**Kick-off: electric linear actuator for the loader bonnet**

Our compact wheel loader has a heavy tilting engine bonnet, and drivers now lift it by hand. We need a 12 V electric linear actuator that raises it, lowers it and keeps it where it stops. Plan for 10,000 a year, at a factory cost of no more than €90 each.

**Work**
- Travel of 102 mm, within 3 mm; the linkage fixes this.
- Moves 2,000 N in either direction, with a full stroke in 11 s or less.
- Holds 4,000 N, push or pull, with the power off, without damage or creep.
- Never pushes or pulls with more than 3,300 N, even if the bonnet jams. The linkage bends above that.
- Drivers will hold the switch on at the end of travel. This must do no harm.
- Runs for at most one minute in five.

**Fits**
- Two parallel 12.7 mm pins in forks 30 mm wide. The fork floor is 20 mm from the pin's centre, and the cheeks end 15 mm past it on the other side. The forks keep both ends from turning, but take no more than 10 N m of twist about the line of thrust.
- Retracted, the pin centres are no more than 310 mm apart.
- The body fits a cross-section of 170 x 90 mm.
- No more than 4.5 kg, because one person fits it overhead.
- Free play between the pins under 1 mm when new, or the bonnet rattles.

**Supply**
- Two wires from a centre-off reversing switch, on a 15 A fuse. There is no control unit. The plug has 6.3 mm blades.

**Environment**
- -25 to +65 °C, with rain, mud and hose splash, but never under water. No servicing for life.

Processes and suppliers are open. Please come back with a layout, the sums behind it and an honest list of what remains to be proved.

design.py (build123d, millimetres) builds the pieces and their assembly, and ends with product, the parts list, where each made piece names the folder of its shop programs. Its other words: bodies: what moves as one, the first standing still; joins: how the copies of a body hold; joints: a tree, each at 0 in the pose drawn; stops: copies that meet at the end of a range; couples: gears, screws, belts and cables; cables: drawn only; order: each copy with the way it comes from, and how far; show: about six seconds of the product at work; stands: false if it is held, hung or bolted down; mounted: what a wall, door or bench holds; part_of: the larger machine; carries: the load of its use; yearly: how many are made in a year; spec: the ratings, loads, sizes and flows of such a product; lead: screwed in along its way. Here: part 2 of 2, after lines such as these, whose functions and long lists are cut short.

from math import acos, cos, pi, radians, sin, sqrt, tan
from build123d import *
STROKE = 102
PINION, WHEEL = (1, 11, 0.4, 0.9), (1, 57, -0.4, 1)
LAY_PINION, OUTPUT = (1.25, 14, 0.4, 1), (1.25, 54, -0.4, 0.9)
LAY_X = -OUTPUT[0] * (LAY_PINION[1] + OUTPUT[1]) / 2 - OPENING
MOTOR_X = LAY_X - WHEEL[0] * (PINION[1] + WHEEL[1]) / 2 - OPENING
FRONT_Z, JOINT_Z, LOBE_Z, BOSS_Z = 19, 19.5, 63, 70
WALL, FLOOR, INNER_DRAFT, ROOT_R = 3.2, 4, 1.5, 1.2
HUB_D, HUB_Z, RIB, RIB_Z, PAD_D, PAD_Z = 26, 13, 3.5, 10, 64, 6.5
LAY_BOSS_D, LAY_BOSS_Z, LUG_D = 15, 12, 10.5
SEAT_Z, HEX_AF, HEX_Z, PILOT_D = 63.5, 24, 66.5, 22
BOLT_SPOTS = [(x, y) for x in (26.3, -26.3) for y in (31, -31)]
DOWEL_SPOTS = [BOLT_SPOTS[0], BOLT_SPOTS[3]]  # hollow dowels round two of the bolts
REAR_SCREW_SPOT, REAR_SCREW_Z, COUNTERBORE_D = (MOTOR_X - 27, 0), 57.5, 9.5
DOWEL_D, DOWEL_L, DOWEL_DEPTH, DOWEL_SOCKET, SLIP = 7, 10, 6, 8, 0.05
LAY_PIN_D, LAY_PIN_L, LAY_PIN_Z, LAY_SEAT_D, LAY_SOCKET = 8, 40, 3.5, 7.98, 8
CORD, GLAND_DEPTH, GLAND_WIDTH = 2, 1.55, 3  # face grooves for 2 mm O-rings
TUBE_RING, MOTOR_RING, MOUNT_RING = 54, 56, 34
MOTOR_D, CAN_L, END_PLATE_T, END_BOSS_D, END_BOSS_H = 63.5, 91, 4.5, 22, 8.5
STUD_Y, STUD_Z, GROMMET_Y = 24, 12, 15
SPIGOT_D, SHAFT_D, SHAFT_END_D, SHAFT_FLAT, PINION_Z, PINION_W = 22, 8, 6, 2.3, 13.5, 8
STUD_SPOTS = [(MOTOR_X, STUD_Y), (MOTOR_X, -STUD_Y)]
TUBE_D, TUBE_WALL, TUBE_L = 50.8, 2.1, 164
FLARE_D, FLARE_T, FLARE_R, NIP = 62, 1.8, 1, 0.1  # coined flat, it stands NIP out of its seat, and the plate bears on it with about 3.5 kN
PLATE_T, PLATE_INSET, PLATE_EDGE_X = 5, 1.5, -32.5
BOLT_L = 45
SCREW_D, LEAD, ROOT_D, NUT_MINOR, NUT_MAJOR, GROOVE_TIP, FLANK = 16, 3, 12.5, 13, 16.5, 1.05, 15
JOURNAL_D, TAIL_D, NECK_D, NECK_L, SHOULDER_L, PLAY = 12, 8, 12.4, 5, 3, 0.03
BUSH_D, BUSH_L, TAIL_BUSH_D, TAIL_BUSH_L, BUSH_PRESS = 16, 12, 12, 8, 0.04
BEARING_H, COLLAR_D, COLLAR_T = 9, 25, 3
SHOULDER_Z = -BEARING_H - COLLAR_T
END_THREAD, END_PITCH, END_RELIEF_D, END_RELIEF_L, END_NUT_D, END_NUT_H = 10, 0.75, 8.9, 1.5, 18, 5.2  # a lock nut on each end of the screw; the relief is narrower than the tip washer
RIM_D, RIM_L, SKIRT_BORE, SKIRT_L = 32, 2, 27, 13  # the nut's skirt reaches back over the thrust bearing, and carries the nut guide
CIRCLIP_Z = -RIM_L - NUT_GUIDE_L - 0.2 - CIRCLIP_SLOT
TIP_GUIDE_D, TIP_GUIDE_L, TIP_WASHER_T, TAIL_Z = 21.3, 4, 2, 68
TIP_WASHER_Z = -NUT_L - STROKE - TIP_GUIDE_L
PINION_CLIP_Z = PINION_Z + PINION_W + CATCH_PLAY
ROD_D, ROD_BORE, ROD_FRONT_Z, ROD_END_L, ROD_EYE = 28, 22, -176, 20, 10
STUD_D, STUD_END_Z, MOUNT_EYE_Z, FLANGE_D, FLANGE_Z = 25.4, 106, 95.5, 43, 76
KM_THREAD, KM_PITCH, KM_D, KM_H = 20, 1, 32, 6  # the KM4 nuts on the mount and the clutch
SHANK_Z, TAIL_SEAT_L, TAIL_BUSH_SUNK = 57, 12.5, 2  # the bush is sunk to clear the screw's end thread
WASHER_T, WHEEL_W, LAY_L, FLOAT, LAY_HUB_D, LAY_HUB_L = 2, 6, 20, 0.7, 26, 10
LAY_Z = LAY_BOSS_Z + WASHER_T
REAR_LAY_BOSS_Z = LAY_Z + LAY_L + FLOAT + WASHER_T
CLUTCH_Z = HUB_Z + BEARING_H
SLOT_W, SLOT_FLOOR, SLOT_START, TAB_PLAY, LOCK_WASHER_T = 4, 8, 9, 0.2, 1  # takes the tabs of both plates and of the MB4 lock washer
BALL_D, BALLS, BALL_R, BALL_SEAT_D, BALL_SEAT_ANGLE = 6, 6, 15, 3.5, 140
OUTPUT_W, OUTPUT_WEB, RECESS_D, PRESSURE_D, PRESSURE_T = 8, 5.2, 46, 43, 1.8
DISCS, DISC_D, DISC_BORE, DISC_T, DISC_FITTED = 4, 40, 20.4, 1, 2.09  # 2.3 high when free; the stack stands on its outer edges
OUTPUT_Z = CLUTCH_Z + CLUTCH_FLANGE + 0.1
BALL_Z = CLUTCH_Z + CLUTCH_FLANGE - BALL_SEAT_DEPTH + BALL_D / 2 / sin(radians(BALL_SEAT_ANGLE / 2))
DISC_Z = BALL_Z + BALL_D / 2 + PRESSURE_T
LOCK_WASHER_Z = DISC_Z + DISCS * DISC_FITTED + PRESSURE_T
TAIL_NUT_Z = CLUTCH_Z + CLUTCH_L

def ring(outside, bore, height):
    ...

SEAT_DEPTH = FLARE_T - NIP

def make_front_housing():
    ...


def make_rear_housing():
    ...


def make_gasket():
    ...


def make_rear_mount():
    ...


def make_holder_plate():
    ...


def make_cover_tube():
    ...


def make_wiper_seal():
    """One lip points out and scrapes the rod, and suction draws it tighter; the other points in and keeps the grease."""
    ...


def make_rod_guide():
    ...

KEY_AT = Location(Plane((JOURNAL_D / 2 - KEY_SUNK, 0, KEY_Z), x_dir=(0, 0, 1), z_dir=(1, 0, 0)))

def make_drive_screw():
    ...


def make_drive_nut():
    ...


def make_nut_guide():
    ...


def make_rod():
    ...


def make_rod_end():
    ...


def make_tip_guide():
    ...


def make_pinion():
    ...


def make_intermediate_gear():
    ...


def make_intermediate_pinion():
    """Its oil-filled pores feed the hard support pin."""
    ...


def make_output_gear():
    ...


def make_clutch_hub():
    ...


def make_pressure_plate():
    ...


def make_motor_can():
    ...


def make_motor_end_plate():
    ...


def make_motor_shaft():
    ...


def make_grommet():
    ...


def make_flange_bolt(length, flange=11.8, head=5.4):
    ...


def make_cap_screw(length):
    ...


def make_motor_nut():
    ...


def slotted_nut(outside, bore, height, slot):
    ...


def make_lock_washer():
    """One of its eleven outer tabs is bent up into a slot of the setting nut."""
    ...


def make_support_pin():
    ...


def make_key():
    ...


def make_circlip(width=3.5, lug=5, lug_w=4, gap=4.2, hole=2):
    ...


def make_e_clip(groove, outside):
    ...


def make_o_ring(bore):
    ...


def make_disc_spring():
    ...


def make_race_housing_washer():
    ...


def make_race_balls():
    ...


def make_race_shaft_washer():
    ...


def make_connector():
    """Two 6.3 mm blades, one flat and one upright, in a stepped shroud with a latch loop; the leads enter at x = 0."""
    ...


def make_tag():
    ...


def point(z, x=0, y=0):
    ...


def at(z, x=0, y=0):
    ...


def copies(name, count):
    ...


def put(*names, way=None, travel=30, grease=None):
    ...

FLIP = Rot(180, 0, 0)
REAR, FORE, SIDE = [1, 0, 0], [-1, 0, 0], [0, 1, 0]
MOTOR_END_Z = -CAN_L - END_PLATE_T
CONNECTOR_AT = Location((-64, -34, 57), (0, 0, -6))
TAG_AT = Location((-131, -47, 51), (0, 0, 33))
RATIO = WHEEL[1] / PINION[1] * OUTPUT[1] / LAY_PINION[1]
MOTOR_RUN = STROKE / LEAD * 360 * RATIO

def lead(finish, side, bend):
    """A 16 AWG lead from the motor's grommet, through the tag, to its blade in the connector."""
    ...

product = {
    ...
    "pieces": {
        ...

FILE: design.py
        "Tube O-ring": {"bought": f"ORING {TUBE_RING}x{CORD}"},
        "Motor O-ring": {"bought": f"ORING {MOTOR_RING}x{CORD}"},
        "Mount O-ring": {"bought": f"ORING {MOUNT_RING}x{CORD}"},
    },

    "bodies": {
        "frame": ["Front housing-1"],
        "rotor": ["Motor shaft-1", "Pinion-1", "Pinion clip-1"],
        "intermediate": ["Intermediate pinion-1", "Intermediate gear-1"],
        # At an overload or a stop the output gear and balls slip round the hub, and the tip guide is always free to turn
        "screw": ["Drive screw-1", "Thrust collar-1", "Tip guide-1", "Tip washer-1", "Key-1", "Clutch hub-1", "Output gear-1", "Lock washer-1", "Setting nut-1", *copies("Screw nut", 2),
                  *copies("Thrust bearing shaft washer", 2), *copies("Clutch ball", BALLS), *copies("Pressure plate", 2), *copies("Disc spring", DISCS)],
        "outer cage": ["Thrust bearing balls-1"],
        "inner cage": ["Thrust bearing balls-2"],
        "rod": ["Drive nut-1", "Nut guide-1", "Nut circlip-1", "Rod-1", "Rod end-1"],
    },
    "joins": [
        *[[name, "Front housing-1", "press"] for name in ("Screw bush-1", "Support pin-1", "Dowel-1", "Dowel-2")],
        ["Tail bush-1", "Rear mount-1", "press"], ["Intermediate gear-1", "Intermediate pinion-1", "press"],
        ["Wiper seal-1", "Cover tube-1", "snap"], ["Rod guide-1", "Cover tube-1", "snap"], ["Nut circlip-1", "Drive nut-1", "snap"],
        # These are screwed joints, and the glue is their threadlocker
        ["Rod-1", "Drive nut-1", "glue"], ["Rod end-1", "Rod-1", "glue"], ["Mount nut-1", "Rear mount-1", "glue"],
        ["Rear screw-1", "Front housing-1", "glue"], *[[name, "Rear housing-1", "glue"] for name in copies("Housing bolt", 4)],
    ],
    "joints": [
        # The range is one stroke; at either end the motor can run on against the slipping clutch
        {"name": "motor", "type": "hinge", "on": "frame", "moves": "rotor", "at": point(0, MOTOR_X), "axis": REAR, "range": [0, MOTOR_RUN]},
        {"name": "intermediate", "type": "hinge", "on": "frame", "moves": "intermediate", "at": point(LAY_Z, LAY_X), "axis": REAR},
        {"name": "screw", "type": "hinge", "on": "frame", "moves": "screw", "at": point(0), "axis": REAR},
        *[{"name": cage, "type": "hinge", "on": "frame", "moves": cage, "at": point(z), "axis": REAR} for cage, z in (("outer cage", -BEARING_H / 2), ("inner cage", HUB_Z + BEARING_H / 2))],
        # Only the machine's clevis pin keeps the rod from turning; unpinned, it turns with the screw
        {"name": "rod", "type": "slide", "on": "frame", "moves": "rod", "at": point(0), "axis": FORE, "range": [0, STROKE]},
    ],
    "couples": [
        {"follows": "intermediate", "drive": "motor", "ratio": -PINION[1] / WHEEL[1], "between": ["Intermediate gear-1", "Pinion-1"]},
        {"follows": "screw", "drive": "intermediate", "ratio": -LAY_PINION[1] / OUTPUT[1], "between": ["Output gear-1", "Intermediate pinion-1"]},
        {"follows": "rod", "drive": "screw", "ratio": LEAD / 360, "between": ["Drive nut-1", "Drive screw-1"]},
    ],
    "stops": [{"joint": "rod", "at": 0, "between": ["Drive nut-1", "Front housing-1"]}, {"joint": "rod", "at": STROKE, "between": ["Drive nut-1", "Tip guide-1"]}],
    "cables": [lead("#c8284a plastic", 1, (-130, -67.5, 50)), lead("black plastic", -1, (-130, -71.5, 49))],
    "order": [
        put("Front housing-1"),
        put("Screw bush-1", "Support pin-1", "Dowel-1", "Dowel-2", way=REAR),
        put("Motor O-ring-1", way=FORE),
        put("Motor-1", "Motor end plate-1", "Motor shaft-1", "Motor grommet-1", *copies("Motor through-bolt", 2), way=FORE),
        put("Motor nut-1", "Motor nut-2", "Pinion-1", "Gear washer-1", way=REAR, travel=40),
        {"group": "ram", "steps": [
            put("Drive screw-1", grease="10 g on the thread"),
            {**put("Drive nut-1", way=FORE, travel=165), "lead": LEAD, "at": point(0)},
            *[put(name, way=FORE, travel=165) for name in ("Nut guide-1", "Nut circlip-1")],
            *[put(name, way=FORE) for name in ("Tip guide-1", "Tip washer-1", "Screw nut-1")],  # the nut is tightened to 20 N m, with the screw held by its keyway
            put("Rod-1", way=FORE, travel=150, grease="3 g in the bore"),
            put("Rod end-1", way=FORE),  # both joints of the rod are tightened to 40 N m, between a bar in the eye and the nut's flats
            put("Thrust collar-1", way=REAR, travel=85),
            put("Thrust bearing shaft washer-1", "Thrust bearing balls-1", "Thrust bearing housing washer-1", way=REAR, travel=85, grease="packed")]},
        put("@ram", way=FORE, travel=80),
        put("Thrust bearing housing washer-2", "Thrust bearing balls-2", "Thrust bearing shaft washer-2", way=REAR, travel=60, grease="packed"),
        put("Key-1", way=SIDE),
        {"group": "cluster", "steps": [put("Intermediate pinion-1"), put("Intermediate gear-1", way=FORE)]},
        put("@cluster", way=REAR, travel=55, grease="on the pin and both washers"),
        put("Pinion clip-1", way=SIDE, travel=7),
        {"group": "clutch", "steps": [
            put("Clutch hub-1"),
            put("Output gear-1", way=REAR),
            put(*copies("Clutch ball", BALLS), way=REAR, grease="2 g in the holes and seats"),
            *[put(name, way=REAR) for name in ("Pressure plate-1", *copies("Disc spring", DISCS), "Pressure plate-2", "Lock washer-1")],
            put("Setting nut-1", way=REAR)]},  # run in and set on a torque rig to slip at 4.2 N m; a tab of the washer then locks the nut
        put("@clutch", way=REAR, travel=50),
        put("Screw nut-2", way=REAR),  # run up until the thrust bearings have no play
        put("Gear washer-2", "Housing gasket-1", way=REAR, travel=50, grease="30 g on the gears"),
        {"group": "back", "steps": [
            put("Rear mount-1"),
            put("Tail bush-1", "Mount O-ring-1", way=FORE),
            put("Rear housing-1", way=FORE, travel=25),
            put("Mount nut-1", way=FORE, travel=50)]},
        put("@back", way=REAR, travel=50),
        put("Rear screw-1", way=REAR, travel=60),
        {"group": "cover", "steps": [
            put("Cover tube-1", grease="5 g in the bore"),
            put("Holder plate-1", way=FORE, travel=170),
            put("Rod guide-1", way=FORE),
            put("Wiper seal-1", way=FORE, grease="between the lips")]},
        put("Tube O-ring-1", way=FORE, travel=205),
        put("@cover", way=FORE, travel=205),  # over a thin sleeve that keeps the wiper's lips out of the eye
        put(*copies("Housing bolt", 4), way=FORE, travel=40),
        put("Connector-1", "Tag-1", way=[0, 0, 1]),  # crimped to the leads and folded round them
    ],
    "show": [{"move": {"motor": run, "outer cage": run / RATIO / 2, "inner cage": run / RATIO / 2}, "seconds": 3, "steady": True} for run in (MOTOR_RUN, 0)],
    "carries": [{"on": ["Rod end-1"], "newtons": 2220, "way": REAR}],
    "stands": False,
    "mounted": ["Rear mount-1"],
    "part_of": "wheel loader",
    "spec": {
        "volts": 12, "watts": 180,
        "size": [STUD_END_Z - ROD_FRONT_Z + ROD_END_L, None, None],
        "work": [{"drive": "motor", "by": "motor", "out": "rod", "travel": STROKE, "newtons": 2220, "rated": 280}],
        "loads": [{"on": "Rod end-1", "newtons": 4450, "way": way, "at": point(ROD_FRONT_Z - ROD_EYE)} for way in (REAR, FORE)],
    },
}

if __name__ == "__main__":
    bearings = (at(0) * FLIP, at(HUB_Z))
    bolt, gear_washer, disc, pressure_plate = make_flange_bolt(BOLT_L), ring(24, 8.4, WASHER_T), make_disc_spring(), make_pressure_plate()
    km_nut, screw_nut = slotted_nut(KM_D, KM_THREAD, KM_H, SLOT_W), slotted_nut(END_NUT_D, END_THREAD, END_NUT_H, 3)
    through_bolt, motor_nut, dowel, ball = make_flange_bolt(STUD_Z - MOTOR_END_Z, 10, 4.5), make_motor_nut(), ring(DOWEL_D + 0.03, 5.4, DOWEL_L), Sphere(BALL_D / 2)
    housing_washer, balls, shaft_washer = make_race_housing_washer(), make_race_balls(), make_race_shaft_washer()
    assembly = Compound(children=[
        at(0) * make_front_housing(),  # Front housing-1
        at(0) * make_rear_housing(),  # Rear housing-1
        at(FRONT_Z) * make_gasket(),  # Housing gasket-1
        at(0) * make_rear_mount(),  # Rear mount-1
        at(BOSS_Z - GLAND_DEPTH / 2) * make_o_ring(MOUNT_RING),  # Mount O-ring-1
        at(SEAT_Z - KM_H) * km_nut,  # Mount nut-1
        at(SHANK_Z + TAIL_BUSH_SUNK) * ring(TAIL_BUSH_D + BUSH_PRESS, TAIL_D, TAIL_BUSH_L),  # Tail bush-1
        at((HUB_Z - BUSH_L) / 2) * ring(BUSH_D + BUSH_PRESS, JOURNAL_D, BUSH_L),  # Screw bush-1
        *[at(FRONT_Z - DOWEL_DEPTH, *spot) * dowel for spot in DOWEL_SPOTS],  # Dowel
        *[at(-NIP - PLATE_T, *spot) * FLIP * bolt for spot in BOLT_SPOTS],  # Housing bolt
        at(REAR_SCREW_Z, *REAR_SCREW_SPOT) * make_cap_screw(50),  # Rear screw-1
        at(-NIP - PLATE_T) * make_holder_plate(),  # Holder plate-1
        at(0) * make_cover_tube(),  # Cover tube-1
        at(SEAT_DEPTH + GLAND_DEPTH / 2) * make_o_ring(TUBE_RING),  # Tube O-ring-1
        at(-TUBE_L) * make_rod_guide(),  # Rod guide-1
        at(-TUBE_L) * make_wiper_seal(),  # Wiper seal-1
        at(0, MOTOR_X) * make_motor_can(),  # Motor-1
        at(-CAN_L, MOTOR_X) * make_motor_end_plate(),  # Motor end plate-1
        at(0, MOTOR_X) * make_motor_shaft(),  # Motor shaft-1
        at(MOTOR_END_Z, MOTOR_X, GROMMET_Y) * make_grommet(),  # Motor grommet-1
        *[at(MOTOR_END_Z, *spot) * FLIP * through_bolt for spot in STUD_SPOTS],  # Motor through-bolt
        *[at(FLOOR, *spot) * motor_nut for spot in STUD_SPOTS],  # Motor nut
        at(GLAND_DEPTH / 2, MOTOR_X) * make_o_ring(MOTOR_RING),  # Motor O-ring-1
        CONNECTOR_AT * make_connector(),  # Connector-1
        TAG_AT * make_tag(),  # Tag-1
        at(PINION_Z, MOTOR_X) * make_pinion(),  # Pinion-1
        at(PINION_CLIP_Z + 0.05, MOTOR_X) * make_e_clip(4, 9),  # Pinion clip-1
        at(LAY_PIN_Z, LAY_X) * make_support_pin(),  # Support pin-1
        *[at(z, LAY_X) * gear_washer for z in (LAY_BOSS_Z, REAR_LAY_BOSS_Z - WASHER_T)],  # Gear washer
        at(LAY_Z, LAY_X) * make_intermediate_gear(),  # Intermediate gear-1
        at(LAY_Z + LAY_L, LAY_X) * FLIP * make_intermediate_pinion(),  # Intermediate pinion-1
        at(CLUTCH_Z) * make_clutch_hub(),  # Clutch hub-1
        at(OUTPUT_Z) * make_output_gear(),  # Output gear-1
        *[at(BALL_Z) * place * ball for place in PolarLocations(BALL_R, BALLS)],  # Clutch ball
        *[place * pressure_plate for place in (at(DISC_Z - PRESSURE_T), at(LOCK_WASHER_Z - PRESSURE_T))],  # Pressure plate

        *[(at(DISC_Z + (i + 1) * DISC_FITTED) * FLIP if i % 2 else at(DISC_Z + i * DISC_FITTED)) * disc for i in range(DISCS)],  # Disc spring

        at(LOCK_WASHER_Z) * make_lock_washer(),  # Lock washer-1
        at(LOCK_WASHER_Z + LOCK_WASHER_T) * km_nut,  # Setting nut-1
        at(0) * KEY_AT * make_key(),  # Key-1
        *[place * housing_washer for place in bearings],  # Thrust bearing housing washer
        *[place * balls for place in bearings],  # Thrust bearing balls
        *[place * shaft_washer for place in bearings],  # Thrust bearing shaft washer
        at(SHOULDER_Z) * ring(COLLAR_D, JOURNAL_D, COLLAR_T),  # Thrust collar-1
        at(0) * make_drive_screw(),  # Drive screw-1
        at(TIP_WASHER_Z) * make_tip_guide(),  # Tip guide-1
        at(TIP_WASHER_Z - TIP_WASHER_T) * ring(20, 10.5, TIP_WASHER_T),  # Tip washer-1
        *[at(z) * screw_nut for z in (TIP_WASHER_Z - TIP_WASHER_T - END_NUT_H, TAIL_NUT_Z)],  # Screw nut
        at(0) * make_drive_nut(),  # Drive nut-1
        at(-RIM_L) * FLIP * make_nut_guide(),  # Nut guide-1
        at(CIRCLIP_Z + 0.05) * make_circlip(),  # Nut circlip-1
        at(ROD_FRONT_Z) * make_rod(),  # Rod-1
        at(ROD_FRONT_Z) * make_rod_end(),  # Rod end-1
    ])
